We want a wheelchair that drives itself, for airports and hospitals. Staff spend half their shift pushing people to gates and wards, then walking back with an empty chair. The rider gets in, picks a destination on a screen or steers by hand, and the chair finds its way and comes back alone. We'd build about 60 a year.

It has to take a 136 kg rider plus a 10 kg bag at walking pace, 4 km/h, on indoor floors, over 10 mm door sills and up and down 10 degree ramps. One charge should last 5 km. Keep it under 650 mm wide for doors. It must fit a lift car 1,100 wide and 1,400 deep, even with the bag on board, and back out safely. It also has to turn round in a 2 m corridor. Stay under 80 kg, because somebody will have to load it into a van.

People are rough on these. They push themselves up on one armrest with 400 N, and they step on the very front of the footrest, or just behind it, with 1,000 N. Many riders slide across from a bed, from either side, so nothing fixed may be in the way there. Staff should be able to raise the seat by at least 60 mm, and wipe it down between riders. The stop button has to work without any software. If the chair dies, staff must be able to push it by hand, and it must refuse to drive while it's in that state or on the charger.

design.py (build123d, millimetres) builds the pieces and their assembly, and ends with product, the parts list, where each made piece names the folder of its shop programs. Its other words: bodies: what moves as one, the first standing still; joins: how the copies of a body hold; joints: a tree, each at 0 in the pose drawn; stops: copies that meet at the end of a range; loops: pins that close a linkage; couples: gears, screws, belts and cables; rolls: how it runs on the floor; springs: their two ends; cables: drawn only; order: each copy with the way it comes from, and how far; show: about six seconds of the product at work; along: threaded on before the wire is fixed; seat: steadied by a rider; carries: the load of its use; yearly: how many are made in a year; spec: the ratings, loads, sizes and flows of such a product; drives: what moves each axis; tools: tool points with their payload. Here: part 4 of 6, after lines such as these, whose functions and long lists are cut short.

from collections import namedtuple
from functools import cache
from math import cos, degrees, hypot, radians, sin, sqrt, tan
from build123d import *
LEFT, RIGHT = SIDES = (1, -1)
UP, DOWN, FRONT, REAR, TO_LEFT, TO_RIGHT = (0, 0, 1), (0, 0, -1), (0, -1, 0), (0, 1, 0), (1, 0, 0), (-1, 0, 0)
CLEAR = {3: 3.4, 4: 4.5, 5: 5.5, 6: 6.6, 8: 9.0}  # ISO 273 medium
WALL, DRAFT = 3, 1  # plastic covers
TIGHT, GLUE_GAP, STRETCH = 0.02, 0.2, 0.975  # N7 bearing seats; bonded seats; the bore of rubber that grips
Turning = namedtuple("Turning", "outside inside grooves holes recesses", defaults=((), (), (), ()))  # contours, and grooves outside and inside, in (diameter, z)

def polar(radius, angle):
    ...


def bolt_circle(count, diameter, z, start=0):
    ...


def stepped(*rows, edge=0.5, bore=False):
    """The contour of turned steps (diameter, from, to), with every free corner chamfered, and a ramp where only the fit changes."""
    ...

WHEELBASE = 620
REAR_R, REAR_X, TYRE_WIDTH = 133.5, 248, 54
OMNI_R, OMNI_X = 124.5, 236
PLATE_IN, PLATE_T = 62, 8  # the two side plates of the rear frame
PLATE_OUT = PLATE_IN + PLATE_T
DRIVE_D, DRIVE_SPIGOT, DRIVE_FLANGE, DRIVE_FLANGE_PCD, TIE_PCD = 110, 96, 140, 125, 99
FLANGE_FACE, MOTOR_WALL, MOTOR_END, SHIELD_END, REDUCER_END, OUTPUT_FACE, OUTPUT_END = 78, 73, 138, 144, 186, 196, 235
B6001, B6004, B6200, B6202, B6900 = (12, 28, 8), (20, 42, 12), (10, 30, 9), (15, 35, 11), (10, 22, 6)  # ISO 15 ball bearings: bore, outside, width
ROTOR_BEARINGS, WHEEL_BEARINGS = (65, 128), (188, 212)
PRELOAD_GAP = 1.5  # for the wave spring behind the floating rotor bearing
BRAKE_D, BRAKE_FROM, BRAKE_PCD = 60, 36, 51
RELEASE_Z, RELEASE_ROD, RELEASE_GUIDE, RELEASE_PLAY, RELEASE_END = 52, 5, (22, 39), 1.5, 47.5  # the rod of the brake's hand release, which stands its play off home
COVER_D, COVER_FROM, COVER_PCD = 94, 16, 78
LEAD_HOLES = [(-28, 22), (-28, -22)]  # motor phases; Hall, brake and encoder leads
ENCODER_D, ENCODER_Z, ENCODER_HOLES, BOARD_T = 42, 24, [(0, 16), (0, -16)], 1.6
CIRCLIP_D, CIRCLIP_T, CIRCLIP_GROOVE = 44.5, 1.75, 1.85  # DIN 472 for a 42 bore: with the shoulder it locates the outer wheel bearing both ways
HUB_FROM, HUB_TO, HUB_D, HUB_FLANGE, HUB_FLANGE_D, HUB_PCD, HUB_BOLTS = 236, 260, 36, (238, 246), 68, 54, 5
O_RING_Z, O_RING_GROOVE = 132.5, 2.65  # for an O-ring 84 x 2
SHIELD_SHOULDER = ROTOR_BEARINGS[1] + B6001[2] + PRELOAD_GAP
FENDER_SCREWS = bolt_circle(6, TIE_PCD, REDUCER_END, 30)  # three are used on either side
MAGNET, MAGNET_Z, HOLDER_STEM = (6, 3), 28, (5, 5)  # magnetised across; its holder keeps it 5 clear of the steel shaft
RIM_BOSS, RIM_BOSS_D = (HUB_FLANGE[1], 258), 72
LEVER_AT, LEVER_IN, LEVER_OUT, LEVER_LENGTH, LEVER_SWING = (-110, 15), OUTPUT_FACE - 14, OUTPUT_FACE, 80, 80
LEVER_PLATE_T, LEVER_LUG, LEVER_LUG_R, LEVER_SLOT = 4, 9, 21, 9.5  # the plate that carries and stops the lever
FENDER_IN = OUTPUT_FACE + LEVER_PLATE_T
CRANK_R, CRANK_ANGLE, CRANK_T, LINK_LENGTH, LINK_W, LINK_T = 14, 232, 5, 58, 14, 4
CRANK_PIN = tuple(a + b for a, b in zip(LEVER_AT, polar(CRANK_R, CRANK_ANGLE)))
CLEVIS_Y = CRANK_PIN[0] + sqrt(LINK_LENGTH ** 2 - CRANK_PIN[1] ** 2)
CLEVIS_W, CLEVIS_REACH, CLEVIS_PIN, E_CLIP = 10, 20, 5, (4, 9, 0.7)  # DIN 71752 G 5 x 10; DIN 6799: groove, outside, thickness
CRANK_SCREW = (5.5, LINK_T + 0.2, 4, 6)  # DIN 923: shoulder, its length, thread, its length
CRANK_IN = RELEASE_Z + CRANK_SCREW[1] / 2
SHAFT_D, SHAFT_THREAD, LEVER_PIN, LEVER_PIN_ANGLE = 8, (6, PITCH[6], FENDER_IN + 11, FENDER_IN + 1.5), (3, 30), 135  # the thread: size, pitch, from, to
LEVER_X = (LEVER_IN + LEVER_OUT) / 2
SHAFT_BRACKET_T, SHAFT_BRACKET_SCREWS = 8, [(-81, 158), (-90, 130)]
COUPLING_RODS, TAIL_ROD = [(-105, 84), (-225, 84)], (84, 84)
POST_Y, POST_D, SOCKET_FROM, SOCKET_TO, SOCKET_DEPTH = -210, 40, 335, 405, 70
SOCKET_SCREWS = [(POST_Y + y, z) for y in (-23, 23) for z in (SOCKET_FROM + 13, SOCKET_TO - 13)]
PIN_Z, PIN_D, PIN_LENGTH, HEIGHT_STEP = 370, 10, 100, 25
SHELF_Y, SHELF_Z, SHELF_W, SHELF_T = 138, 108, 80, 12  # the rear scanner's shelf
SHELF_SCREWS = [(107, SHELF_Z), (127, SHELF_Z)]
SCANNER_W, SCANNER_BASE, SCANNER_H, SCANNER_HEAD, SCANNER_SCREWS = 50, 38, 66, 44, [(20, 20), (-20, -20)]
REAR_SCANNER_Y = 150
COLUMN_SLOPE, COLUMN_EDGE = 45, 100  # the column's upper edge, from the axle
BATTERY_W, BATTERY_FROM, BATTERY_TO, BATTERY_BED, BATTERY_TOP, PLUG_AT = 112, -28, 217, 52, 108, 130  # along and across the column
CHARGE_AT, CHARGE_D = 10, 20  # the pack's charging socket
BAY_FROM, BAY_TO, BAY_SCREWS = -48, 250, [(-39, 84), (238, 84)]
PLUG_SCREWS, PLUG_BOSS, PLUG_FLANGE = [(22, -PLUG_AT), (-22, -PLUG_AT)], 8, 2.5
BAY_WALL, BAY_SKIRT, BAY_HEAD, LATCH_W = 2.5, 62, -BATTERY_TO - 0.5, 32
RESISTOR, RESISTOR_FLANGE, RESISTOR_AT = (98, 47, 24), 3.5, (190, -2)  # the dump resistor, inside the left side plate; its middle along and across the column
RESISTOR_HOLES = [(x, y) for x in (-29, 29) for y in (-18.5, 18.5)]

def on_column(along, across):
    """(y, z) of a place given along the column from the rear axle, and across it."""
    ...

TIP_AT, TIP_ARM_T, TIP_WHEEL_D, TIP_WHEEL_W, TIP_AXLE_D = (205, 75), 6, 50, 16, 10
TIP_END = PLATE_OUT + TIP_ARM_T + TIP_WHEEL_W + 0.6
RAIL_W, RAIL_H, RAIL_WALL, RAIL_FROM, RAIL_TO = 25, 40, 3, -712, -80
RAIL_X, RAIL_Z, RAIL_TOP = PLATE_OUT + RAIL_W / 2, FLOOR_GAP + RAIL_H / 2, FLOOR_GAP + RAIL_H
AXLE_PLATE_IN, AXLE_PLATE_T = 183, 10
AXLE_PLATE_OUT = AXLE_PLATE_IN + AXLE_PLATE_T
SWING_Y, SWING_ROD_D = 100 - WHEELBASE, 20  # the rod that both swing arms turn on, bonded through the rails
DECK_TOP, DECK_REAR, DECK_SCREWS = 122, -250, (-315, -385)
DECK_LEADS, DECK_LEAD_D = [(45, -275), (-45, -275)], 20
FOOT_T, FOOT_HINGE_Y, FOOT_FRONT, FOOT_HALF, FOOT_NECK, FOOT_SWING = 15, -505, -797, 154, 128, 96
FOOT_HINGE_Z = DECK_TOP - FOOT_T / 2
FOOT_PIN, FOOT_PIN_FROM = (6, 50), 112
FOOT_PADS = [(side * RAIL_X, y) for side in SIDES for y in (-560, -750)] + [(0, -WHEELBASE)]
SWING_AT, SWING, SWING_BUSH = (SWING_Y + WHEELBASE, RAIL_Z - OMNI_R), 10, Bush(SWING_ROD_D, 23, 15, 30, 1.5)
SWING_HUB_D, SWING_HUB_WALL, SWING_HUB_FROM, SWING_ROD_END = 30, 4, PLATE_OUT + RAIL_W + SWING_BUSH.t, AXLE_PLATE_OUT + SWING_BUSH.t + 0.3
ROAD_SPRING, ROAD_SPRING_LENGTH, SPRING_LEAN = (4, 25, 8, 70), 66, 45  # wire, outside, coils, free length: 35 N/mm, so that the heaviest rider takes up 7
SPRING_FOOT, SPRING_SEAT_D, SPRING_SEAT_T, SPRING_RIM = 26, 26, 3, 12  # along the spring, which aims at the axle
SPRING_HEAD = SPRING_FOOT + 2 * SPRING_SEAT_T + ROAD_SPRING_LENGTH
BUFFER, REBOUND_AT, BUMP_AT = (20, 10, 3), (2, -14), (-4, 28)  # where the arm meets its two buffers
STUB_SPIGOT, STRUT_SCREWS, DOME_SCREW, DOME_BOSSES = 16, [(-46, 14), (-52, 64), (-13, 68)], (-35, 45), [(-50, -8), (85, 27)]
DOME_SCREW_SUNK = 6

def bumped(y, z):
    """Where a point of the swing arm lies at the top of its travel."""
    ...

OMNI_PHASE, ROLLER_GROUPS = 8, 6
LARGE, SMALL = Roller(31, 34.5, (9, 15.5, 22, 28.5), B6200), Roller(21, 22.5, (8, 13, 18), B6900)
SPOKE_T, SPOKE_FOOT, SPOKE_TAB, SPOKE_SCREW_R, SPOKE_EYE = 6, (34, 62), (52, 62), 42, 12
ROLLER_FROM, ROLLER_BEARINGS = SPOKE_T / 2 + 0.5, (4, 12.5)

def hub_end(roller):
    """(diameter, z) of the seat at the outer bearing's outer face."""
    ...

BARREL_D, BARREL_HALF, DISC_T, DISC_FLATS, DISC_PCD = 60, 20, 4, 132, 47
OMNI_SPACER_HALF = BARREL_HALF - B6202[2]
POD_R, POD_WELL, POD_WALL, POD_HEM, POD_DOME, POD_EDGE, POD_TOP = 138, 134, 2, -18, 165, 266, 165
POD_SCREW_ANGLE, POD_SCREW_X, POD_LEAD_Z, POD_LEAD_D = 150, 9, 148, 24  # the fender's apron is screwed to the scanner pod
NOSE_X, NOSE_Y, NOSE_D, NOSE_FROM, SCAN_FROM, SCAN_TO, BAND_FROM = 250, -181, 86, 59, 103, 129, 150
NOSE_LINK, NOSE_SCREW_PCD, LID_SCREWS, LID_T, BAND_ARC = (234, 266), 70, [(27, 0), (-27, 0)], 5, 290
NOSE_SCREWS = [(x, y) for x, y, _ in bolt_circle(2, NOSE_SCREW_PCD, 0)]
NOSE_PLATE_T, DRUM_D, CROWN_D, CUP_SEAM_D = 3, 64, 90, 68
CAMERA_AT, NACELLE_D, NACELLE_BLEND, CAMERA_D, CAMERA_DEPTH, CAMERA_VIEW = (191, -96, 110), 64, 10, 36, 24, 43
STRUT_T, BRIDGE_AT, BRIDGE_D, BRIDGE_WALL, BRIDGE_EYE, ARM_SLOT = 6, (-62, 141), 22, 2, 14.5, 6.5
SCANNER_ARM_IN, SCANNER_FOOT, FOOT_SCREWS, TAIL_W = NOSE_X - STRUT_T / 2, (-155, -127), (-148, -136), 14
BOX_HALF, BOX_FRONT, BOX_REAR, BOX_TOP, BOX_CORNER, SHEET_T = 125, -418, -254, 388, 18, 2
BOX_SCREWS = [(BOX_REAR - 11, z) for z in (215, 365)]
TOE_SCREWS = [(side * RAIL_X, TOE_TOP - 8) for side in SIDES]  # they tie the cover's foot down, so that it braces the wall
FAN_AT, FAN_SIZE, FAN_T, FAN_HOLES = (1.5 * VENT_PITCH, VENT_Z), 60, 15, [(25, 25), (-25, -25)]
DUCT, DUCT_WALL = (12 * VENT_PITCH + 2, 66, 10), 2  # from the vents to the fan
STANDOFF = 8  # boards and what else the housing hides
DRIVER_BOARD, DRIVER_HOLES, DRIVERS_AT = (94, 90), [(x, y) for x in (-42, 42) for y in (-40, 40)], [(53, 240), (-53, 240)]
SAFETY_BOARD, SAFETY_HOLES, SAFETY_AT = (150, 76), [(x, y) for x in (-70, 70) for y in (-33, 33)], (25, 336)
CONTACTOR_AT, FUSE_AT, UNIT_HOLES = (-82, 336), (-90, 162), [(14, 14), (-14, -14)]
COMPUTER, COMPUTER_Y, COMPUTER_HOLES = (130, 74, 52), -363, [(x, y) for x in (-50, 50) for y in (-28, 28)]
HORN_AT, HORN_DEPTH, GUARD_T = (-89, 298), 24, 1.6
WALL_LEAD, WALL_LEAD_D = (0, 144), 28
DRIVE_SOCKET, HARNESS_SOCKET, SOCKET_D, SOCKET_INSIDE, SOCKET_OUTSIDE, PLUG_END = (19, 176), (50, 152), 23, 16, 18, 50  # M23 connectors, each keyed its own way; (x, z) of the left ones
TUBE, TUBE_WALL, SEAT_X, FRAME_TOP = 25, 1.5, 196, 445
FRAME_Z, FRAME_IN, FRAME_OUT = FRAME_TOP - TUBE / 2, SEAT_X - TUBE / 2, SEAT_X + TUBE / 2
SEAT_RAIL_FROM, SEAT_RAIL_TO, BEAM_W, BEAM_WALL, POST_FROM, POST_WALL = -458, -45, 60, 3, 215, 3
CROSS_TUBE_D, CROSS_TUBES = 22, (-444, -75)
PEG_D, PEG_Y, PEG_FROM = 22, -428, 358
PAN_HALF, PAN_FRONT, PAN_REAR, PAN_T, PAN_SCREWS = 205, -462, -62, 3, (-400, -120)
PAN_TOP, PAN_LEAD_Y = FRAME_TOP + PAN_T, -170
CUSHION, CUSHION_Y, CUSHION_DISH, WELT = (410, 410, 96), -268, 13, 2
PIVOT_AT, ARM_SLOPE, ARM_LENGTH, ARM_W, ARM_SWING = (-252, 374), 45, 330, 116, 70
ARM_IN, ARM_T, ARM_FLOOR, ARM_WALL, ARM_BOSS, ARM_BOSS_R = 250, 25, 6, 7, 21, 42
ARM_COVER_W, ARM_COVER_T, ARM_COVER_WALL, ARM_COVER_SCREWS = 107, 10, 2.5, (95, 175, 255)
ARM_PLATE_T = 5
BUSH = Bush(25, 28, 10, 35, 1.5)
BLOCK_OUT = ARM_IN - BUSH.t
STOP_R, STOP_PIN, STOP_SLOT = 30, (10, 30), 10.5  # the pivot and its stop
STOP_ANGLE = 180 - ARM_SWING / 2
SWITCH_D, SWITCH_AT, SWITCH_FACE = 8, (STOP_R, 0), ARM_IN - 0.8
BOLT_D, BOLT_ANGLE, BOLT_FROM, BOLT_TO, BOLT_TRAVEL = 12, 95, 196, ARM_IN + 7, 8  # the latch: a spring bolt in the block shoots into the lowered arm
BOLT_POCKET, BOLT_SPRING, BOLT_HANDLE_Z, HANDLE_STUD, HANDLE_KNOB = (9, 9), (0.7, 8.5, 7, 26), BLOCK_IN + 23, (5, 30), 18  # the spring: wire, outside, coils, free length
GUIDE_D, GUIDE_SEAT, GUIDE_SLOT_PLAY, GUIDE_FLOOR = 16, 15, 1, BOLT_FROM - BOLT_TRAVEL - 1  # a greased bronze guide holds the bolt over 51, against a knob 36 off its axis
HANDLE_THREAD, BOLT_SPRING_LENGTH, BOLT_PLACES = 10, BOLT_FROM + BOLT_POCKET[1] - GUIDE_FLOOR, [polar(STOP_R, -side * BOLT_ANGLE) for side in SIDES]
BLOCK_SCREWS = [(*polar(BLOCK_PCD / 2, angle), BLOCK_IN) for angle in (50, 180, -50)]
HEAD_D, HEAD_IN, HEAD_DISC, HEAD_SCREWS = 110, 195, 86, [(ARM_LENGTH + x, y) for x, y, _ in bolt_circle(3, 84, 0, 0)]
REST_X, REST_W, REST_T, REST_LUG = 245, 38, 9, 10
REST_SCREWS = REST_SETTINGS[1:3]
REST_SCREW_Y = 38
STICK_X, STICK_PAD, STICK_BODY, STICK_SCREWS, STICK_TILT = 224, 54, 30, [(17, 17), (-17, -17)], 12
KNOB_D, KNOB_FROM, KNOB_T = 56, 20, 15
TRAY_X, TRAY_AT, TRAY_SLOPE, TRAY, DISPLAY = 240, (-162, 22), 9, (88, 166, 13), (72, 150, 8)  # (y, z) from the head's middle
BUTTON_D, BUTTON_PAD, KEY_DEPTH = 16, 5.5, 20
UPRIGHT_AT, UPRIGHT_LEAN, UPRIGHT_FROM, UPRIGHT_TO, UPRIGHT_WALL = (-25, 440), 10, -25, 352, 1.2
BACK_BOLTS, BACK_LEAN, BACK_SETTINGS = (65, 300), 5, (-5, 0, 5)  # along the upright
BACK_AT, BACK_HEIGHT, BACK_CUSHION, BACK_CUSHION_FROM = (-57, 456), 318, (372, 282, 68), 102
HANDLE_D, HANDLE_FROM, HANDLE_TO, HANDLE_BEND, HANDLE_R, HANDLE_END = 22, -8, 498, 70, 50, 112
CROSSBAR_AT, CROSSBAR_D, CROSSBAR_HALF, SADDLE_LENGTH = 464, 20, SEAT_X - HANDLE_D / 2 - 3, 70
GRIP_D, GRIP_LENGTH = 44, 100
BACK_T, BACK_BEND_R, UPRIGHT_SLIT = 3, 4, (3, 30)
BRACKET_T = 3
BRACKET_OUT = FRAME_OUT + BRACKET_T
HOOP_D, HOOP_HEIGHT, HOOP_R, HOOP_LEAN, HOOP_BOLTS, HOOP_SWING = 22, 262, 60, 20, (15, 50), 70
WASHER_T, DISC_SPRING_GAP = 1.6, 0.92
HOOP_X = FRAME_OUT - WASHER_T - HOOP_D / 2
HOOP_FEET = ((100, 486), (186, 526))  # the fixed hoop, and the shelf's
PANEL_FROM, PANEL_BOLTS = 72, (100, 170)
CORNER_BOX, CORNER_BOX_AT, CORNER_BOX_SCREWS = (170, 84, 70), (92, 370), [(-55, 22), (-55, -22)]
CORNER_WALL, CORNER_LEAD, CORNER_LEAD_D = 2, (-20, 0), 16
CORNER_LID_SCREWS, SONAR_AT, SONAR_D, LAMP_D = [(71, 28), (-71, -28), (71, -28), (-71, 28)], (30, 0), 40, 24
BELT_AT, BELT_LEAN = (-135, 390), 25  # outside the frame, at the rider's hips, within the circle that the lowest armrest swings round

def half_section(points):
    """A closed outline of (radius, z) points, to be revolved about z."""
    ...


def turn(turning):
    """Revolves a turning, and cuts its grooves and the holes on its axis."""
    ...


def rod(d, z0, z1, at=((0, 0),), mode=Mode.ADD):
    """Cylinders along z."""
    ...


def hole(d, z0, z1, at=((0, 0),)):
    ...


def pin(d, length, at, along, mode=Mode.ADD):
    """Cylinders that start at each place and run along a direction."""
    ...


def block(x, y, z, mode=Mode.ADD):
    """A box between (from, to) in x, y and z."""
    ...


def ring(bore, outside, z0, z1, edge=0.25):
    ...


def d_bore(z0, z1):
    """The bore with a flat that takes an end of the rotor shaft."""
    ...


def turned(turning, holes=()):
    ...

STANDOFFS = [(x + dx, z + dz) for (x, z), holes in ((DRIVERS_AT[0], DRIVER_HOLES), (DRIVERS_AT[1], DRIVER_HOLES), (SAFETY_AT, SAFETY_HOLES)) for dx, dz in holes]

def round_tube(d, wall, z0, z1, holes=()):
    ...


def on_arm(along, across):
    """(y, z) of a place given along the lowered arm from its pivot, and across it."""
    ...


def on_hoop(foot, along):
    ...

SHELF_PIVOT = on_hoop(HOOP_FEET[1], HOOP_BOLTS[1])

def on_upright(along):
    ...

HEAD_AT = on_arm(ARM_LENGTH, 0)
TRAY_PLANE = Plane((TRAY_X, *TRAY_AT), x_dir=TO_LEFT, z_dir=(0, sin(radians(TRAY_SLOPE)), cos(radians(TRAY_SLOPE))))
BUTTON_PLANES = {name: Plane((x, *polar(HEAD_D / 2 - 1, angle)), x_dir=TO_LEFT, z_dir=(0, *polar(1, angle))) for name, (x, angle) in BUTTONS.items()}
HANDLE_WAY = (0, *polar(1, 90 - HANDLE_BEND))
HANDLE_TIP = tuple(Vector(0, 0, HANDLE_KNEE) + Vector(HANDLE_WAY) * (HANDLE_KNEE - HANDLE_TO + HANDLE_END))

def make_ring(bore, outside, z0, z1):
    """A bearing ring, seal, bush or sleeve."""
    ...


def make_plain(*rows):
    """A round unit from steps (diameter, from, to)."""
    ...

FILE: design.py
@cache
def make_brake_body():
    with BuildPart() as body:
        ring(17, BRAKE_D, BRAKE_FROM, PLATE_IN)
        hole(43, 52, 58)
        pin(11, 13, [(-RELEASE_GUIDE[1], 0, RELEASE_Z)], TO_LEFT)  # guides the release rod
        pin(RELEASE_ROD + 0.1, RELEASE_GUIDE[1] - RELEASE_GUIDE[0], [(-RELEASE_GUIDE[1], 0, RELEASE_Z)], TO_LEFT, Mode.SUBTRACT)
        hole(CLEAR[4], BRAKE_FROM, PLATE_IN, bolt_circle(3, BRAKE_PCD, 0))
    return body.part


@cache
def make_release_rod():
    with BuildPart() as release:
        pin(RELEASE_ROD, RELEASE_END - RELEASE_GUIDE[0] - RELEASE_PLAY, [(-RELEASE_END, 0, RELEASE_Z)], TO_LEFT)
    return release.part


@cache
def make_clevis():
    """Its pin lies along z, and its thread toward +x. Half turns set the release's play; once pinned, the link keeps it from turning."""
    half = CLEVIS_W / 2
    with BuildPart() as clevis:
        block((-6, 12), (-half, half), (-half, half))
        chamfer(clevis.edges().filter_by(Axis.Z).group_by(Axis.X)[0], 2)
        pin(9, 8, [(CLEVIS_REACH, 0, 0)], TO_RIGHT)
        block((-6, 10), (-half, half), (-CLEVIS_PIN / 2, CLEVIS_PIN / 2), Mode.SUBTRACT)
        hole(CLEVIS_PIN + 0.05, -half, half)
        pin(RELEASE_ROD, 10, [(CLEVIS_REACH, 0, 0)], TO_RIGHT, Mode.SUBTRACT)
    return clevis.part


def make_clevis_pin():
    groove = CLEVIS_W / 2 + 0.2
    return make_plain((8, -CLEVIS_W / 2 - 1.5, -CLEVIS_W / 2), (CLEVIS_PIN, -CLEVIS_W / 2, groove), (E_CLIP[0], groove, groove + E_CLIP[2] + 0.05), (CLEVIS_PIN, groove + E_CLIP[2] + 0.05, groove + 2.3))


@cache
def make_e_clip():
    groove, outside, t = E_CLIP
    with BuildPart() as clip:
        rod(outside, 0, t)
        hole(groove, 0, t)
        block((0, outside), (-1.6, 1.6), (0, t), Mode.SUBTRACT)
    return clip.part


def make_crank_screw():
    shoulder, length, size, thread = CRANK_SCREW
    return make_plain((size, -thread, 0), (shoulder, 0, length), (8.5, length, length + 2.4))


@cache
def make_circlip():
    eyes = [polar(18, angle) for angle in (25, -25)]
    with BuildPart() as clip:
        rod(CIRCLIP_D, -CIRCLIP_T, 0)
        hole(CIRCLIP_D - 7, -CIRCLIP_T, 0, [(0.6, 0)])
        block((0, CIRCLIP_D), (-7, 7), (-CIRCLIP_T, 0), Mode.SUBTRACT)
        rod(6, -CIRCLIP_T, 0, eyes)
        hole(2.5, -CIRCLIP_T, 0, eyes)
    return clip.part


@cache
def make_brake_disc():
    with BuildPart() as disc:
        rod(16, 47, 59.5)
        rod(42, 52.2, 57.8)
        d_bore(47, 59.5)
    return disc.part


@cache
def make_key(key):
    with BuildPart() as piece:
        with BuildSketch(Plane.YZ.offset(key.shaft / 2 - key.sunk)):
            with Locations((0, key.middle)):
                SlotOverall(key.length, key.width, rotation=90)
        extrude(amount=key.height)
    return piece.part


@cache
def make_o_ring():
    with BuildPart() as seal:
        Torus(43, 1)
    return seal.part


@cache
def make_grommet(hole_d, wall):
    return turned(Turning(stepped((hole_d + 3, -1.5, 0), (hole_d, 0, wall), (hole_d + 3, wall, wall + 1.5)), stepped((hole_d - 3, -1.5, wall + 1.5), bore=True)))


@cache
def make_bush(size):
    """Drawn before it is pressed in, which closes its bore by the 0.03 of interference."""
    bore, outside, length, flange, t = size
    return turned(Turning(stepped((flange, -t, 0), (outside + 0.03, 0, length), edge=0.3), stepped((bore + 0.07, -t, length), bore=True, edge=0.3)))


@cache
def make_battery():
    with BuildPart() as pack:
        block((-BATTERY_W / 2, BATTERY_W / 2), (-BATTERY_TO, -BATTERY_FROM), (BATTERY_BED, BATTERY_TOP))
        fillet(pack.edges().filter_by(Axis.Y), 8)
        block((-15.2, 15.2), (-PLUG_AT - 8.2, -PLUG_AT + 8.2), (BATTERY_BED, BATTERY_BED + 9), Mode.SUBTRACT)
        block((-38, 38), (-BATTERY_TO + 16, -BATTERY_TO + 44), (BATTERY_TOP - 18, BATTERY_TOP), Mode.SUBTRACT)  # grip
        hole(CHARGE_D, BATTERY_TOP - 14, BATTERY_TOP, [(0, -CHARGE_AT)])  # three-pole XLR charging socket
        rod(CHARGE_D - 4, BATTERY_TOP - 14, BATTERY_TOP - 1, [(0, -CHARGE_AT)])
        hole(2.4, BATTERY_TOP - 10, BATTERY_TOP, [(x, y - CHARGE_AT) for x, y, _ in bolt_circle(3, 8, 0, 90)])
    return pack.part


@cache
def make_battery_socket():
    seat = BATTERY_BED - BAY_WALL - PLUG_BOSS
    with BuildPart() as socket:
        block((-15, 15), (-PLUG_AT - 8, -PLUG_AT + 8), (seat, BATTERY_BED + 9))
        block((-27, 27), (-PLUG_AT - 8, -PLUG_AT + 8), (seat - PLUG_FLANGE, seat))
        hole(4, seat - PLUG_FLANGE, seat, PLUG_SCREWS)
    return socket.part


@cache
def make_panel_socket():
    """z = 0 is the wall's outer face."""
    with BuildPart() as socket:
        turn(Turning(stepped((SOCKET_D, -SOCKET_INSIDE, 0), (29, 0, 3), (SOCKET_D, 3, SOCKET_OUTSIDE))))
        hole(18.2, 6, SOCKET_OUTSIDE)
        block((0, 10.2), (-1.2, 1.2), (6, SOCKET_OUTSIDE), Mode.SUBTRACT)  # keyway
    return socket.part


@cache
def make_cable_plug():
    with BuildPart() as plug:
        turn(Turning(stepped((27, 8, 28), (22, 28, PLUG_END), edge=1)))
        hole(SOCKET_D, 8, SOCKET_OUTSIDE)
        rod(18, 8, SOCKET_OUTSIDE)
        block((0, 10), (-1, 1), (8, SOCKET_OUTSIDE))  # key
    return plug.part


@cache
def make_insert():
    return round_tube(5, 0.5, -4, 0)


@cache
def make_dump_resistor():
    """z = 0 is its foot, and x points up the column; its lead leaves the lower end."""
    length, width, height = RESISTOR
    with BuildPart() as resistor:
        add(make_slab(length, width, RESISTOR_FLANGE, 2))
        add(make_slab(length, 28, height, 2))
        hole(CLEAR[4], 0, RESISTOR_FLANGE, RESISTOR_HOLES)
    return resistor.part


@cache
def make_disc_spring():
    with BuildPart() as spring:
        revolve(half_section([(3.1, DISC_SPRING_GAP - 0.8), (9, 0), (9, 0.8), (3.1, DISC_SPRING_GAP)]), Axis.Z)
    return spring.part


@cache
def make_fan_guard():
    with BuildPart() as guard:
        with BuildSketch():
            for r in (27, 21, 15, 9):
                Circle(r + GUARD_T / 2)
                Circle(r - GUARD_T / 2, mode=Mode.SUBTRACT)
            with PolarLocations(0, 2, 45, 180):
                Rectangle(2 * hypot(*FAN_HOLES[0]), GUARD_T)
            with Locations(*FAN_HOLES):
                Circle(4)
                Circle(2.1, mode=Mode.SUBTRACT)
        extrude(amount=-GUARD_T)
    return guard.part


@cache
def make_scanner():
    with BuildPart() as scanner:
        with BuildSketch():
            RectangleRounded(SCANNER_W, SCANNER_W, 4)
        extrude(amount=SCANNER_BASE)
        rod(SCANNER_HEAD, SCANNER_BASE, SCANNER_H)
        fillet(scanner.edges().sort_by(Axis.Z)[-1], 2)
        hole(3, 0, 8, SCANNER_SCREWS)
    return scanner.part


@cache
def make_round_sensor(d, depth, rim):
    """A flanged unit that is pushed into its seat, with a sunk face."""
    with BuildPart() as unit:
        turn(Turning(stepped((d, -depth, 0), (rim, 0, 3), edge=1)))
        hole(d - 6, 2, 3)
    return unit.part


@cache
def make_housing(size, holes, thread, fins=0):
    """A closed unit with tapped holes in its foot."""
    w, d, h = size
    with BuildPart() as unit:
        with BuildSketch():
            RectangleRounded(w, d, 3)
        extrude(amount=h)
        if fins:
            with Locations((0, 0, h)):
                with GridLocations(w / (fins + 1), 0, fins, 1):
                    Box(w / (fins + 1) / 2, d, 20, mode=Mode.SUBTRACT)
        hole(thread, 0, 8, holes)
    return unit.part


@cache
def make_fan():
    with BuildPart() as fan:
        with BuildSketch():
            RectangleRounded(FAN_SIZE, FAN_SIZE, 4)
            Circle(FAN_SIZE / 2 - 1.5, mode=Mode.SUBTRACT)
            Circle(13)
            with PolarLocations(20, 7):
                Rectangle(19, 3, rotation=15)
            with Locations(*FAN_HOLES):
                Circle(2.1, mode=Mode.SUBTRACT)
        extrude(amount=FAN_T)
    return fan.part


@cache
def make_slab(w, d, h, corner):
    with BuildPart() as slab:
        with BuildSketch():
            RectangleRounded(w, d, corner)
        extrude(amount=h)
    return slab.part


@cache
def make_lamp_strip():
    gap = (360 - BAND_ARC) / 2 + 8
    with BuildPart() as strip:
        section = half_section([(DRUM_D / 2, BAND_FROM + 2), (DRUM_D / 2 + 2, BAND_FROM + 2), (DRUM_D / 2 + 2, BAND_FROM + 12), (DRUM_D / 2, BAND_FROM + 12)])
        revolve(Rot(0, 0, 90 + gap) * section, Axis.Z, 360 - 2 * gap)
    return strip.part


@cache
def make_joystick_base():
    with BuildPart() as base:
        add(make_slab(44, 44, 3, 5))
        rod(STICK_BODY, -28, 0)
        Sphere(7.05, mode=Mode.SUBTRACT)
        hole(10, 0, 8)
        hole(CLEAR[3], 0, 3, [(-x, y) for x, y in STICK_SCREWS])
    return base.part


@cache
def make_joystick_lever():
    with BuildPart() as lever:
        Sphere(7)
        rod(6, 0, KNOB_FROM + 12)
        revolve(half_section([(0, 8), (9, 8), (11, 10), (6, KNOB_FROM - 3), (0, KNOB_FROM - 3)]), Axis.Z)  # boot
    return lever.part


@cache
def make_grip():
    with BuildPart() as grip:
        rod(GRIP_D, -GRIP_LENGTH, 6)
        fillet(grip.edges().filter_by(GeomType.CIRCLE), 7)
        hole(STRETCH * HANDLE_D, -GRIP_LENGTH, 0)
    return grip.part


@cache
def make_collar():
    with BuildPart() as collar:
        ring(TUBE, TUBE + 9, -15, 0)
        block((-13, 13), (TUBE / 2 + 1, 25), (-13, -2))
        block((13, 19), (-24, 25), (-12, -3))  # its lever
    return collar.part


@cache
def make_belt_reel():
    with BuildPart() as reel:
        turn(Turning(stepped((58, -52, 0), edge=5)))
        block((0, 46), (-6, 6), (-48, -4))  # the tongue, drawn in
        hole(8, -14, 0)
    return reel.part


@cache
def make_buckle():
    with BuildPart() as buckle:
        rod(26, -14, 0)
        block((0, 34), (-10, 10), (-9, -4))
        block((30, 92), (-20, 20), (-26, -2))
        hole(8, -14, 0)
    return buckle.part


@cache
def make_latch_handle():
    """z = 0 is where its thread begins."""
    with BuildPart() as handle:
        rod(HANDLE_STUD[0], -HANDLE_THREAD, HANDLE_STUD[1])
        with Locations((0, 0, HANDLE_STUD[1])):
            Sphere(HANDLE_KNOB / 2)
    return handle.part


@cache
def make_lock_pin():
    # its spring ball, 3 from the tip, is left out
    return make_plain((PIN_D, -PIN_LENGTH, 0), (24, 0, 8), (14, 8, 18), (30, 18, 26))


def make_key_button():
    return make_plain((BUTTON_D, -KEY_DEPTH, 0), (19, 0, 3), (13, 3, 5))


def make_panel_ring():
    return make_ring(BUTTON_D, 22, -4, 0)


@cache
def make_horn():
    with BuildPart() as horn:
        add(make_plain((BUTTON_D, -HORN_DEPTH, 0), (20, 0, 8)))
        hole(2, 5, 8, [(0, 0), *bolt_circle(6, 9, 0)])
    return horn.part


def make_tube_plug(d, wall):
    rib, stem = (d - 2 * wall) / STRETCH, d - 2 * wall - 2
    return make_plain((d, -3, 0), (stem, 0, 2), (rib, 2, 5), (stem, 5, 8), (rib, 8, 11))


@cache
def make_square_plug():
    with BuildPart() as plug:
        block((-TUBE / 2, TUBE / 2), (-TUBE / 2, TUBE / 2), (-3, 0))
        add(make_slab(*[(TUBE - 2 * TUBE_WALL) / STRETCH] * 2, 11, 2))
    return plug.part


@cache
def make_pad():
    with BuildPart() as pad:
        revolve(half_section([(0, 0), (10, 0), (8.4, -3), (0, -3)]), Axis.Z)
    return pad.part


# ---------------------------------------------------------------- Where the copies stand: the left ones first, then the right ones
def frame(at, z_dir, x_dir=None):
    return Plane(tuple(at), x_dir=x_dir, z_dir=z_dir).location


def outward(x, y, z):
    """For each side, a frame whose z points out of the chair and whose x points to the rear."""
    return [frame((side * x, y, z), (side, 0, 0), REAR) for side in SIDES]


def side_plates(inner, thickness, y=0, z=0):
    return [frame((x, y, z), TO_LEFT, REAR) for x in (inner, -inner - thickness)]


def both(x, places):
    """Screws that go in from the sides, at each (y, z)."""
    return [outward(x, *at)[k] for k in range(2) for at in places]


def on(frames, *places):
    """Each place, a point or a location, in each of the frames."""
    return [f * (at if isinstance(at, Location) else Pos(*at)) for f in frames for at in places]


def flipped(points):
    return [Pos(*at) * Rot(180, 0, 0) for at in points]


def level(z, points=((0, 0),)):
    return [(x, y, z) for x, y, *_ in points]


def lean(angle):
    return 0, sin(radians(angle)), cos(radians(angle))


DRIVES = outward(0, 0, REAR_R)
COLUMN = frame((0, 0, REAR_R), lean(COLUMN_SLOPE), TO_LEFT)
DUMP_RESISTOR = frame((PLATE_IN, *on_column(*RESISTOR_AT)), TO_RIGHT, lean(COLUMN_SLOPE - 90))
FRONT_AXLE = Pos(0, -WHEELBASE, OMNI_R)
STUBS = outward(0, -WHEELBASE, OMNI_R)
SWINGS = outward(0, SWING_Y, RAIL_Z)
SPRING_PLANES = [FRONT_AXLE * Pos(side * (AXLE_PLATE_IN + AXLE_PLATE_T / 2)) for side in SIDES]
SPRING_AXES = on(SPRING_PLANES, frame((0, 0, 0), lean(90 - SPRING_LEAN), TO_LEFT))
OMNIS = [at * Rot(0, 0, 180 - side * OMNI_PHASE) for side, at in zip(SIDES, outward(OMNI_X, -WHEELBASE, OMNI_R))]
LONG_SPOKES, SHORT_SPOKES = (on(OMNIS, *[Rot(0, 0, (k + shift) * 360 / ROLLER_GROUPS) * Rot(90, 0, 0) for k in range(ROLLER_GROUPS)]) for shift in (0, 0.5))
SMALL_PINS, LARGE_PINS = on(LONG_SPOKES, (OMNI_R - SMALL.radius, 0, 0)), on(SHORT_SPOKES, (OMNI_R - LARGE.radius, 0, 0))
SMALL_ROLLERS, LARGE_ROLLERS = (on(pins, Rot(180, 0, 0), Rot(0, 0, 0)) for pins in (SMALL_PINS, LARGE_PINS))
NOSES = [FRONT_AXLE * Pos(side * NOSE_X, NOSE_Y) for side in SIDES]
RAILS = [Pos(side * RAIL_X, 0, RAIL_Z) * Rot(0, 90 - side * 90, 0) for side in SIDES]
LEVER_PIVOT = (LEVER_AT[0], REAR_R + LEVER_AT[1])
RELEASE_SHAFTS = [frame((0, *LEVER_PIVOT), (side, 0, 0), (0, *polar(1, LEVER_PIN_ANGLE))) for side in SIDES]
CLEVISES, CRANK_PINS = outward(RELEASE_Z, CLEVIS_Y, REAR_R), outward(RELEASE_Z, CRANK_PIN[0], REAR_R + CRANK_PIN[1])
ARMS = [frame((0, *PIVOT_AT), (side, 0, 0), lean(ARM_SLOPE - 90)) for side in SIDES]
LATCHES = [at * Rot(0, 0, -side * BOLT_ANGLE) * Pos(STOP_R) for side, at in zip(SIDES, ARMS)]
UPRIGHTS = [frame((side * SEAT_X, *UPRIGHT_AT), lean(UPRIGHT_LEAN), TO_LEFT) for side in SIDES]
BACK = frame((0, *BACK_AT), lean(BACK_LEAN - 90), TO_LEFT)
BELTS = [frame((side * BRACKET_OUT, *BELT_AT), (-side, 0, 0), lean(-BELT_LEAN)) for side in SIDES]
HOOPS = [frame((0, *foot), lean(HOOP_LEAN), TO_LEFT) for foot in HOOP_FEET]
SHELF = HOOPS[1] * Rot(90, 0, 0)
HEAD = Pos(0, *HEAD_AT)
STICK = HEAD * Pos(-STICK_X, 0, STICK_PAD)
CORNER_BOXES = outward(FRAME_OUT, *CORNER_BOX_AT)
BOARDS = [frame((x, BOX_REAR - STANDOFF, z), FRONT, TO_LEFT) for x, z in (*DRIVERS_AT, SAFETY_AT)]
UNITS = [frame((x, BOX_REAR - SHEET_T, z), FRONT, TO_LEFT) for x, z in (CONTACTOR_AT, FUSE_AT)]
FAN = frame((FAN_AT[0], BOX_FRONT + WALL + DUCT[2] + FAN_T, FAN_AT[1]), FRONT, TO_LEFT)
COMPUTER_AT = Pos(0, COMPUTER_Y, DECK_TOP + SHEET_T)
SCANNERS = [*on(NOSES, (0, 0, NOSE_FROM + NOSE_PLATE_T)), Pos(0, REAR_SCANNER_Y, SHELF_Z + SHELF_T / 2)]
HORN = frame((HORN_AT[0], BOX_REAR, HORN_AT[1]), REAR, TO_LEFT)
DRIVE_SOCKETS, HARNESS_SOCKETS = ([frame((side * x, BOX_REAR, z), REAR, UP) for side in SIDES] for x, z in (DRIVE_SOCKET, HARNESS_SOCKET))
HOOP_BOLT_AT = [on_hoop(HOOP_FEET[0], s) for s in HOOP_BOLTS]
SHELF_STOP = on_hoop(HOOP_FEET[1], HOOP_BOLTS[0])
HOOP_IN, TIP_OUT = HOOP_X - HOOP_D / 2, PLATE_OUT + TIP_ARM_T
WAVE_GAP = 0.65  # in which a wave washer presses

AT = {
    # Rear frame
    "Side plate": side_plates(PLATE_IN, PLATE_T),
    "Cross rod": [frame((0, *at), TO_LEFT) for at in (*COUPLING_RODS, TAIL_ROD)],
    "Post socket": [Pos()],
    "Socket screw": both(PLATE_OUT, SOCKET_SCREWS),
    "Dump resistor": [DUMP_RESISTOR],
    "Resistor screw": on([DUMP_RESISTOR], *level(RESISTOR_FLANGE, RESISTOR_HOLES)),
    "Scanner shelf": [Pos()],
    "Anti-tip arm": side_plates(PLATE_OUT, TIP_ARM_T),
    "Anti-tip axle": [frame((0, *TIP_AT), TO_LEFT)],
    "Anti-tip wheel": outward(TIP_OUT + 0.3, *TIP_AT),
    "Anti-tip washer": outward(TIP_END, *TIP_AT),
    "Anti-tip screw": outward(TIP_END + WASHER_T, *TIP_AT),
    "Tail screw": both(TIP_OUT, [TAIL_ROD]),
    "Shelf screw": both(TIP_OUT, SHELF_SCREWS),
    "Battery bay": [COLUMN],
    "Bay screw": both(PLATE_OUT, [on_column(*at) for at in BAY_SCREWS]),
    "Bay insert": both(PLATE_IN - 0.3, [on_column(*at) for at in BAY_SCREWS]),
    "Battery socket": [COLUMN],
    "Connector screw": on([COLUMN], *flipped(level(BATTERY_BED - BAY_WALL - PLUG_BOSS - PLUG_FLANGE, PLUG_SCREWS))),
    "Battery": [COLUMN],
    # Drives
    "Motor housing": DRIVES,
    "Stator": DRIVES,
    "Rotor": DRIVES,
    "Rotor shaft": DRIVES,
    "Rotor bearing outer": on(DRIVES, *[(0, 0, z) for z in ROTOR_BEARINGS]),
    "Rotor bearing inner": on(DRIVES, *[(0, 0, z) for z in ROTOR_BEARINGS]),
    "End shield": DRIVES,
    "Bearing spring": on(DRIVES, (0, 0, SHIELD_SHOULDER - PRELOAD_GAP)),
    "Shield O-ring": on(DRIVES, (0, 0, O_RING_Z)),
    "Reducer ring": DRIVES,
    "Reducer sun": DRIVES,
    "Reducer carrier": DRIVES,
    "Output housing": DRIVES,
    "Output shaft": DRIVES,
    "Wheel bearing outer": on(DRIVES, *[(0, 0, z) for z in WHEEL_BEARINGS]),
    "Wheel bearing inner": on(DRIVES, *[(0, 0, z) for z in WHEEL_BEARINGS]),
    "Wheel circlip": on(DRIVES, (0, 0, WHEEL_BEARINGS[1])),
    "Sleeve": on(DRIVES, *[(0, 0, z + B6004[2]) for z in WHEEL_BEARINGS]),
    "Lip seal": DRIVES,
    "Carrier key": on(DRIVES, Rot(0, 0, 0), Rot(0, 0, 180)),
    "Wheel key": on(DRIVES, Rot(0, 0, 0), Rot(0, 0, 180)),
    "Tie screw": on(DRIVES, *bolt_circle(6, TIE_PCD, OUTPUT_FACE)),
    "Brake body": DRIVES,
    "Brake disc": DRIVES,
    "Release rod": DRIVES,
    "Brake screw": on(DRIVES, *flipped(bolt_circle(3, BRAKE_PCD, BRAKE_FROM))),
    "Magnet holder": DRIVES,
    "Encoder magnet": on(DRIVES, (0, 0, MAGNET_Z)),
    "Drive cover": DRIVES,
    "Encoder board": on(DRIVES, (0, 0, ENCODER_Z)),
    "Encoder screw": on(DRIVES, *level(ENCODER_Z + BOARD_T, ENCODER_HOLES)),
    "Drive grommet": on(DRIVES, *level(COVER_FROM, LEAD_HOLES)),
    "Drive cover screw": on(DRIVES, *flipped(bolt_circle(3, COVER_PCD, COVER_FROM + WALL))),
    "Drive screw": on(DRIVES, *bolt_circle(6, DRIVE_FLANGE_PCD, FLANGE_FACE)),
    # Rear wheels and fenders
    "Wheel hub": DRIVES,
    "Rim": DRIVES,
    "Rim screw": on(DRIVES, *bolt_circle(HUB_BOLTS, HUB_PCD, RIM_BOSS[1])),
    "Tyre": on(DRIVES, (0, 0, REAR_X)),
    "Wheel washer": on(DRIVES, (0, 0, HUB_TO)),
    "Wheel screw": on(DRIVES, (0, 0, HUB_TO + 3)),
    "Wheel cap": DRIVES,
    "Lever plate": side_plates(OUTPUT_FACE, LEVER_PLATE_T, 0, REAR_R),
    "Release shaft": RELEASE_SHAFTS,
    "Release crank": on(side_plates(CRANK_IN, CRANK_T, *LEVER_PIVOT), Rot(0, 0, CRANK_ANGLE)),
    "Release link": [frame((side * RELEASE_Z - LINK_T / 2, CLEVIS_Y, REAR_R), TO_LEFT, (0, CRANK_PIN[0] - CLEVIS_Y, CRANK_PIN[1])) for side in SIDES],
    "Crank screw": on(CRANK_PINS, *flipped([(0, 0, CRANK_IN - RELEASE_Z)])),
    "Clevis": CLEVISES,
    "Clevis pin": CLEVISES,
    "Clevis clip": [frame((side * (RELEASE_Z + CLEVIS_W / 2 + 0.2), CLEVIS_Y, REAR_R), (side, 0, 0), UP) for side in SIDES],
    "Shaft bracket": side_plates(PLATE_OUT, SHAFT_BRACKET_T, 0, REAR_R),
    "Shaft bracket screw": both(PLATE_OUT + SHAFT_BRACKET_T, [(y, REAR_R + z) for y, z in SHAFT_BRACKET_SCREWS]),
    "Lever pin": on(RELEASE_SHAFTS, frame((-LEVER_PIN[1] / 2, 0, LEVER_X), TO_LEFT)),
    "Left fender": [Pos(0, 0, REAR_R)],
    "Right fender": [Pos(0, 0, REAR_R)],
    "Fender screw": both(FENDER_IN + WALL, [(y, REAR_R + z) for y, z, _ in FENDER_SCREWS if z > 0]),
    "Release lever": side_plates(LEVER_X, 0, *LEVER_PIVOT),
    "Lever washer": outward(FENDER_IN, *LEVER_PIVOT),
    "Lever spring": outward(FENDER_IN + WASHER_T, *LEVER_PIVOT),
    "Lever nut": outward(FENDER_IN + WASHER_T + WAVE_GAP, *LEVER_PIVOT),
    # Front base
    "Rail": RAILS,
    "Centre beam": [Pos(-PLATE_OUT, -WHEELBASE, RAIL_Z)],
    "Outrigger": [Pos(x, -WHEELBASE, RAIL_Z) for x in (PLATE_OUT + RAIL_W, -AXLE_PLATE_IN)],
    "Axle plate": side_plates(AXLE_PLATE_IN, AXLE_PLATE_T, -WHEELBASE, OMNI_R),
    "Coupling screw": both(PLATE_OUT + RAIL_WALL, COUPLING_RODS),
    "Rail nose": side_plates(PLATE_OUT, RAIL_W, RAIL_FROM, RAIL_Z),
    "Footplate pad": flipped(level(RAIL_TOP, FOOT_PADS)),
    "Deck": [Pos()],
    "Footplate": [Pos(0, FOOT_HINGE_Y, FOOT_HINGE_Z)],
    "Footplate frame": [Pos(0, FOOT_HINGE_Y, DECK_TOP - FOOT_T)],
    "Footplate pin": outward(FOOT_PIN_FROM, FOOT_HINGE_Y, FOOT_HINGE_Z),
    # Front suspension
    "Swing rod": [Pos(0, SWING_Y, RAIL_Z)],
    "Swing arm": side_plates(AXLE_PLATE_IN, AXLE_PLATE_T, -WHEELBASE, OMNI_R),
    "Swing hub": SWINGS,
    "Swing bush": on(SWINGS, (0, 0, SWING_HUB_FROM), *flipped([(0, 0, AXLE_PLATE_OUT)])),
    "Swing washer": on(SWINGS, (0, 0, SWING_ROD_END)),
    "Swing screw": on(SWINGS, (0, 0, SWING_ROD_END + 3)),
    "Road spring": on(SPRING_AXES, (0, 0, SPRING_FOOT + SPRING_SEAT_T)),
    "Spring seat": on(SPRING_AXES, (0, 0, SPRING_FOOT), *flipped([(0, 0, SPRING_HEAD)])),
    "Spring stud": on(SPRING_AXES, (0, 0, SPRING_FOOT + 8)),
    "Spring screw": on(SPRING_AXES, (0, 0, SPRING_HEAD + SPRING_RIM)),
    "Buffer": on(SPRING_PLANES, frame((0, *REBOUND_AT), DOWN, REAR), frame((0, *bumped(*BUMP_AT)), lean(SWING), lean(SWING + 90))),
    "Stub axle": STUBS,
    "Stub washer": on(STUBS, (0, 0, AXLE_PLATE_IN - 3)),
    "Stub screw": on(STUBS, *flipped([(0, 0, AXLE_PLATE_IN - 3)])),
    # Omni wheels
    "Hub barrel": OMNIS,
    "Hub bearing outer": on(OMNIS, (0, 0, -BARREL_HALF), (0, 0, OMNI_SPACER_HALF)),
    "Hub bearing inner": on(OMNIS, (0, 0, -BARREL_HALF), (0, 0, OMNI_SPACER_HALF)),
    "Hub spacer": OMNIS,
    "Hub disc": on(OMNIS, (0, 0, -BARREL_HALF - DISC_T), (0, 0, BARREL_HALF)),
    "Disc screw": on(OMNIS, *flipped(bolt_circle(3, DISC_PCD, -BARREL_HALF - DISC_T)), *bolt_circle(3, DISC_PCD, BARREL_HALF + DISC_T)),
    "Short spoke": on(SHORT_SPOKES, (0, 0, -SPOKE_T / 2)),
    "Long spoke": on(LONG_SPOKES, (0, 0, -SPOKE_T / 2)),
    "Spoke screw": on(OMNIS, *flipped(bolt_circle(2 * ROLLER_GROUPS, 2 * SPOKE_SCREW_R, -BARREL_HALF - DISC_T)), *bolt_circle(2 * ROLLER_GROUPS, 2 * SPOKE_SCREW_R, BARREL_HALF + DISC_T)),
    "Roller pin": SMALL_PINS,
    "Long roller pin": LARGE_PINS,

    "Roller screw": [at for k in (0, ROLLER_GROUPS) for pins, size in ((LARGE_PINS, LARGE), (SMALL_PINS, SMALL))
                     for at in on(pins[k:k + ROLLER_GROUPS], *flipped([(0, 0, -hub_end(size)[1])]), (0, 0, hub_end(size)[1]))],
    **{f"Roller bearing {ring}": on(LARGE_ROLLERS, (0, 0, ROLLER_BEARINGS[0])) + on(SMALL_ROLLERS, *[(0, 0, z) for z in ROLLER_BEARINGS]) for ring in ("outer", "inner")},
    **{f"Cup bearing {ring}": on(LARGE_ROLLERS, (0, 0, ROLLER_BEARINGS[1])) for ring in ("outer", "inner")},
    "Roller spacer": LARGE_ROLLERS + SMALL_ROLLERS,
    "Large core": LARGE_ROLLERS,
    "Large tread": LARGE_ROLLERS,
    "Small core": SMALL_ROLLERS,
    "Small tread": SMALL_ROLLERS,
    "Hub washer": on(STUBS, (0, 0, OMNI_X + BARREL_HALF)),
    "Hub screw": on(STUBS, (0, 0, OMNI_X + BARREL_HALF + 4)),
    "Omni cap": OMNIS,
    # Pods and scanners
    "Left front fender": [FRONT_AXLE],
    "Right front fender": [FRONT_AXLE],
    "Scanner pod": NOSES,
    "Pod screw": [FRONT_AXLE * frame((side * NOSE_X + way * POD_SCREW_X, *polar(POD_WELL - 0.06, POD_SCREW_ANGLE)), (0, *polar(-1, POD_SCREW_ANGLE))) for side in SIDES for way in (1, -1)],
    "Front fender screw": both(AXLE_PLATE_OUT, [(y - WHEELBASE, OMNI_R + z) for y, z in DOME_BOSSES]),
    "Dome screw": on(both(POD_DOME + DOME_SCREW_SUNK, [(DOME_SCREW[0] - WHEELBASE, OMNI_R + DOME_SCREW[1])]), Rot(180, 0, 0)),
    "Scanner strut": side_plates(AXLE_PLATE_OUT, STRUT_T, -WHEELBASE, OMNI_R),
    "Scanner tube": outward(0, BRIDGE_AT[0] - WHEELBASE, OMNI_R + BRIDGE_AT[1]),
    "Scanner arm": side_plates(SCANNER_ARM_IN, STRUT_T, -WHEELBASE, OMNI_R),
    "Strut screw": both(AXLE_PLATE_OUT + STRUT_T, [(y - WHEELBASE, OMNI_R + z) for y, z in STRUT_SCREWS]),
    "Scanner plate screw": on(NOSES, *flipped([(0, y - NOSE_Y, NOSE_FROM) for y in FOOT_SCREWS])),
    "Scanner": SCANNERS,
    "Scanner plate": on(NOSES, (0, 0, NOSE_FROM)),
    "Scanner screw": on(NOSES, *flipped(level(NOSE_FROM, SCANNER_SCREWS))),
    "Rear scanner screw": on(SCANNERS[2:], *flipped(level(-SHELF_T, SCANNER_SCREWS))),
    "Nose screw": on(NOSES, *flipped(level(NOSE_FROM, NOSE_SCREWS))),
    "Lamp strip": NOSES,
    "Light band": NOSES,
    "Pod lid": NOSES,
    "Lid screw": on(NOSES, *level(POD_TOP + 2, LID_SCREWS)),
    "Camera": [FRONT_AXLE * frame((side * CAMERA_AT[0], *CAMERA_AT[1:]), FRONT) for side in SIDES],
    # Electronics
    "Electronics chassis": [Pos()],
    "Deck screw": [Pos(side * RAIL_X, y, DECK_TOP + SHEET_T) for side in SIDES for y in DECK_SCREWS],
    "Standoff": [frame((x, BOX_REAR, z), FRONT) for x, z in STANDOFFS],
    "Wall grommet": [frame((WALL_LEAD[0], BOX_REAR, WALL_LEAD[1]), FRONT)],
    "Drive socket": DRIVE_SOCKETS,
    "Harness socket": HARNESS_SOCKETS,
    "Socket ring": on(DRIVE_SOCKETS + HARNESS_SOCKETS, (0, 0, -SHEET_T)),
    "Drive plug": DRIVE_SOCKETS,
    "Harness plug": HARNESS_SOCKETS,
    "Floor grommet": [Pos(*at, DECK_TOP - WALL) for at in DECK_LEADS],
    "Driver board": BOARDS[:2],
    "Safety board": BOARDS[2:],
    "Board screw": on(BOARDS[:2], *level(BOARD_T, DRIVER_HOLES)) + on(BOARDS[2:], *level(BOARD_T, SAFETY_HOLES)),
    "Contactor": UNITS[:1],
    "Main fuse": UNITS[1:],
    "Horn": [HORN],
    "Horn nut": [HORN * Pos(0, 0, -SHEET_T)],
    "Unit screw": on(UNITS, *flipped(level(-SHEET_T, UNIT_HOLES))),
    "Computer": [COMPUTER_AT],
    "Computer screw": on([COMPUTER_AT], *flipped(level(-SHEET_T, COMPUTER_HOLES))),
    "Electronics cover": [Pos()],
    "Cover lid": [Pos()],
    "Cover panel": [frame((0, BOX_FRONT + WALL, 0), FRONT, TO_LEFT)],
    "Fan": [FAN],
    "Fan guard": [FAN],
    "Fan screw": on([FAN], *flipped(level(-GUARD_T, FAN_HOLES))),
    "Cover screw": both(BOX_HALF, BOX_SCREWS) + [frame((x, BOX_FRONT, z), FRONT) for x, z in TOE_SCREWS],
    # Seat
    "Post pin": outward(PLATE_OUT, POST_Y, PIN_Z)[:1],
    "Seat post": [Pos(0, POST_Y)],
    "Seat beam": [Pos(0, POST_Y, FRAME_Z)],
    "Seat rail": [Pos(side * SEAT_X, 0, FRAME_Z) for side in SIDES],
    "Cross tube": [frame((0, y, FRAME_TOP - CROSS_TUBE_D / 2), TO_LEFT, REAR) for y in CROSS_TUBES],
    "Seat peg": [Pos(side * (FRAME_OUT + PEG_D / 2), PEG_Y) for side in SIDES],
    "Arm plate": side_plates(FRAME_OUT, ARM_PLATE_T),
    "Rear bracket": side_plates(FRAME_OUT, BRACKET_T),
    "Upright": UPRIGHTS,
    "Peg plug": [at for side in SIDES for at in (Pos(side * (FRAME_OUT + PEG_D / 2), PEG_Y, PEG_FROM), *flipped([(side * (FRAME_OUT + PEG_D / 2), PEG_Y, FRAME_TOP)]))],
    "Post plug": [Pos(0, POST_Y, POST_FROM)],
    "Upright plug": on(UPRIGHTS, (0, 0, UPRIGHT_FROM)),
    "Seat rail plug": [frame((side * SEAT_X, SEAT_RAIL_FROM, FRAME_Z), REAR, TO_LEFT) for side in SIDES],
    "Seat pan": [Pos(0, 0, FRAME_TOP)],
    "Pan screw": [Pos(side * SEAT_X, y, PAN_TOP) for side in SIDES for y in PAN_SCREWS],
    "Seat switch": [Pos(0, POST_Y, PAN_TOP)],
    "Seat cushion": [Pos(0, CUSHION_Y, PAN_TOP)],
    "Back shell": [BACK],
    "Back bolt": both(FRAME_OUT, [on_upright(s) for s in BACK_BOLTS]),
    "Back nut": on(both(FRAME_IN - BACK_T, [on_upright(s) for s in BACK_BOLTS]), Rot(180, 0, 0)),
    "Back cushion": on([BACK], (0, BACK_CUSHION_FROM + BACK_CUSHION[1] / 2, 0)),
    "Belt reel": BELTS[1:],
    "Belt buckle": BELTS[:1],
    "Belt screw": on(BELTS, (0, 0, BRACKET_T)),
    # Arms
    "Pivot block": ARMS,
    "Block screw": on(ARMS, *flipped(level(FRAME_OUT, BLOCK_SCREWS))),
    "Stop pin": [at * Pos(*polar(STOP_R, side * STOP_ANGLE), BLOCK_OUT - 21) for side, at in zip(SIDES, ARMS)],
    "Arm switch": on(ARMS, (*SWITCH_AT, SWITCH_FACE)),
    "Latch bolt": LATCHES,
    "Latch guide": LATCHES,
    "Latch spring": on(LATCHES, (0, 0, GUIDE_FLOOR)),
    "Latch handle": on(LATCHES, frame((BOLT_D / 2, 0, BOLT_HANDLE_Z), TO_LEFT)),
    "Pivot pin": ARMS,
    "Pivot nut": on(ARMS, *flipped([(0, 0, FRAME_OUT)])),
    "Pivot bush": on(ARMS, (0, 0, ARM_IN), *flipped([(0, 0, ARM_IN + ARM_BOSS)])),
    "Pivot spring": on(ARMS, (0, 0, ARM_IN + ARM_BOSS + BUSH.t)),
    "Arm beam": on(ARMS, (0, 0, ARM_IN)),
    "Arm cover": on(ARMS, (0, 0, ARM_IN)),
    "Arm cover screw": on(ARMS, *flipped([(x, 0, ARM_IN) for x in ARM_COVER_SCREWS])),
    "Armrest": [Pos(side * REST_X) for side in SIDES],
    "Armrest screw": both(ARM_IN + ARM_FLOOR, [on_arm(x, REST_SCREW_Y) for x in REST_SCREWS]),
    "Display head": [HEAD],
    "Joystick head": [HEAD],
    "Head screw": on(ARMS, *level(ARM_IN + ARM_FLOOR, HEAD_SCREWS)),
    "Display": [HEAD * TRAY_PLANE.offset(TRAY[2] - DISPLAY[2] - 0.1).location],
    **{name: [HEAD * face.location] for name, face in BUTTON_PLANES.items()},
    **{f"{name} nut": [HEAD * face.offset(-BUTTON_PAD).location] for name, face in BUTTON_PLANES.items()},
    "Joystick base": [STICK],
    "Joystick lever": [STICK],
    "Joystick screw": on([STICK], *[(-x, y, 3) for x, y in STICK_SCREWS]),
    "Joystick knob": [STICK],
    # Push frame and luggage shelf
    "Handle": UPRIGHTS,
    "Collar": [UPRIGHTS[0] * Pos(0, 0, UPRIGHT_TO), UPRIGHTS[1] * Pos(0, 0, UPRIGHT_TO - 15) * Rot(0, 180, 0)],
    "Grip": on(UPRIGHTS, frame(HANDLE_TIP, HANDLE_WAY)),
    "Handle insert": on(UPRIGHTS, (0, 0, CROSSBAR_AT)),
    "Crossbar": [Pos(0, *on_upright(CROSSBAR_AT))],
    "Saddle": [at * frame((0, 0, CROSSBAR_AT), (-side, 0, 0), REAR) for side, at in zip(SIDES, UPRIGHTS)],
    "Bar grip": [frame((0, *on_upright(CROSSBAR_AT)), TO_LEFT)],
    "Crossbar screw": both(SEAT_X + HANDLE_D / 2, [on_upright(CROSSBAR_AT)]),
    "Hoop": HOOPS,
    "Hoop insert": on(HOOPS, *[(side * HOOP_X, 0, 0) for side in SIDES]),
    "Hoop washer": both(FRAME_OUT - WASHER_T, HOOP_BOLT_AT),
    "Friction washer": both(FRAME_OUT - WASHER_T, [SHELF_PIVOT]),
    "Hoop bolt": both(BRACKET_OUT, HOOP_BOLT_AT),
    "Shelf spring": both(BRACKET_OUT, [SHELF_PIVOT]),
    "Shelf pivot": both(BRACKET_OUT + DISC_SPRING_GAP, [SHELF_PIVOT]),
    "Hoop nut": on(both(HOOP_IN, [*HOOP_BOLT_AT, SHELF_PIVOT]), Rot(180, 0, 0)),
    "Shelf stop": outward(HOOP_IN, *SHELF_STOP),
    "Shelf plate": on([SHELF], (0, 0, HOOP_D / 2)),
    "End panel": on([SHELF], (0, 0, -HOOP_D / 2 - WALL)),
    "Reflector": on([SHELF], (0, HOOP_HEIGHT - 16, -HOOP_D / 2 - WALL - 2)),
    "Panel bolt": on([SHELF], *flipped([(side * HOOP_X, s, -HOOP_D / 2 - WALL) for side in SIDES for s in PANEL_BOLTS])),
    "Panel nut": on([SHELF], *[(side * HOOP_X, s, HOOP_D / 2 + SHEET_T) for side in SIDES for s in PANEL_BOLTS]),
    "Sensor box": CORNER_BOXES,
    "Sensor box screw": on(CORNER_BOXES, *level(BRACKET_T, CORNER_BOX_SCREWS)),
    "Sensor lid": on(CORNER_BOXES, (0, 0, -CORNER_BOX[2] - SHEET_T)),
    "Sensor lid screw": on(CORNER_BOXES, *flipped(level(-CORNER_BOX[2] - SHEET_T, CORNER_LID_SCREWS))),
    "Lid grommet": on(CORNER_BOXES, (*CORNER_LEAD, -CORNER_BOX[2] - SHEET_T)),
    "Sonar": on(CORNER_BOXES, (*SONAR_AT, 0)),
    "Tail lamp": on(CORNER_BOXES, frame((CORNER_BOX[0] / 2, 0, -CORNER_BOX[2] / 2), TO_LEFT)),
}
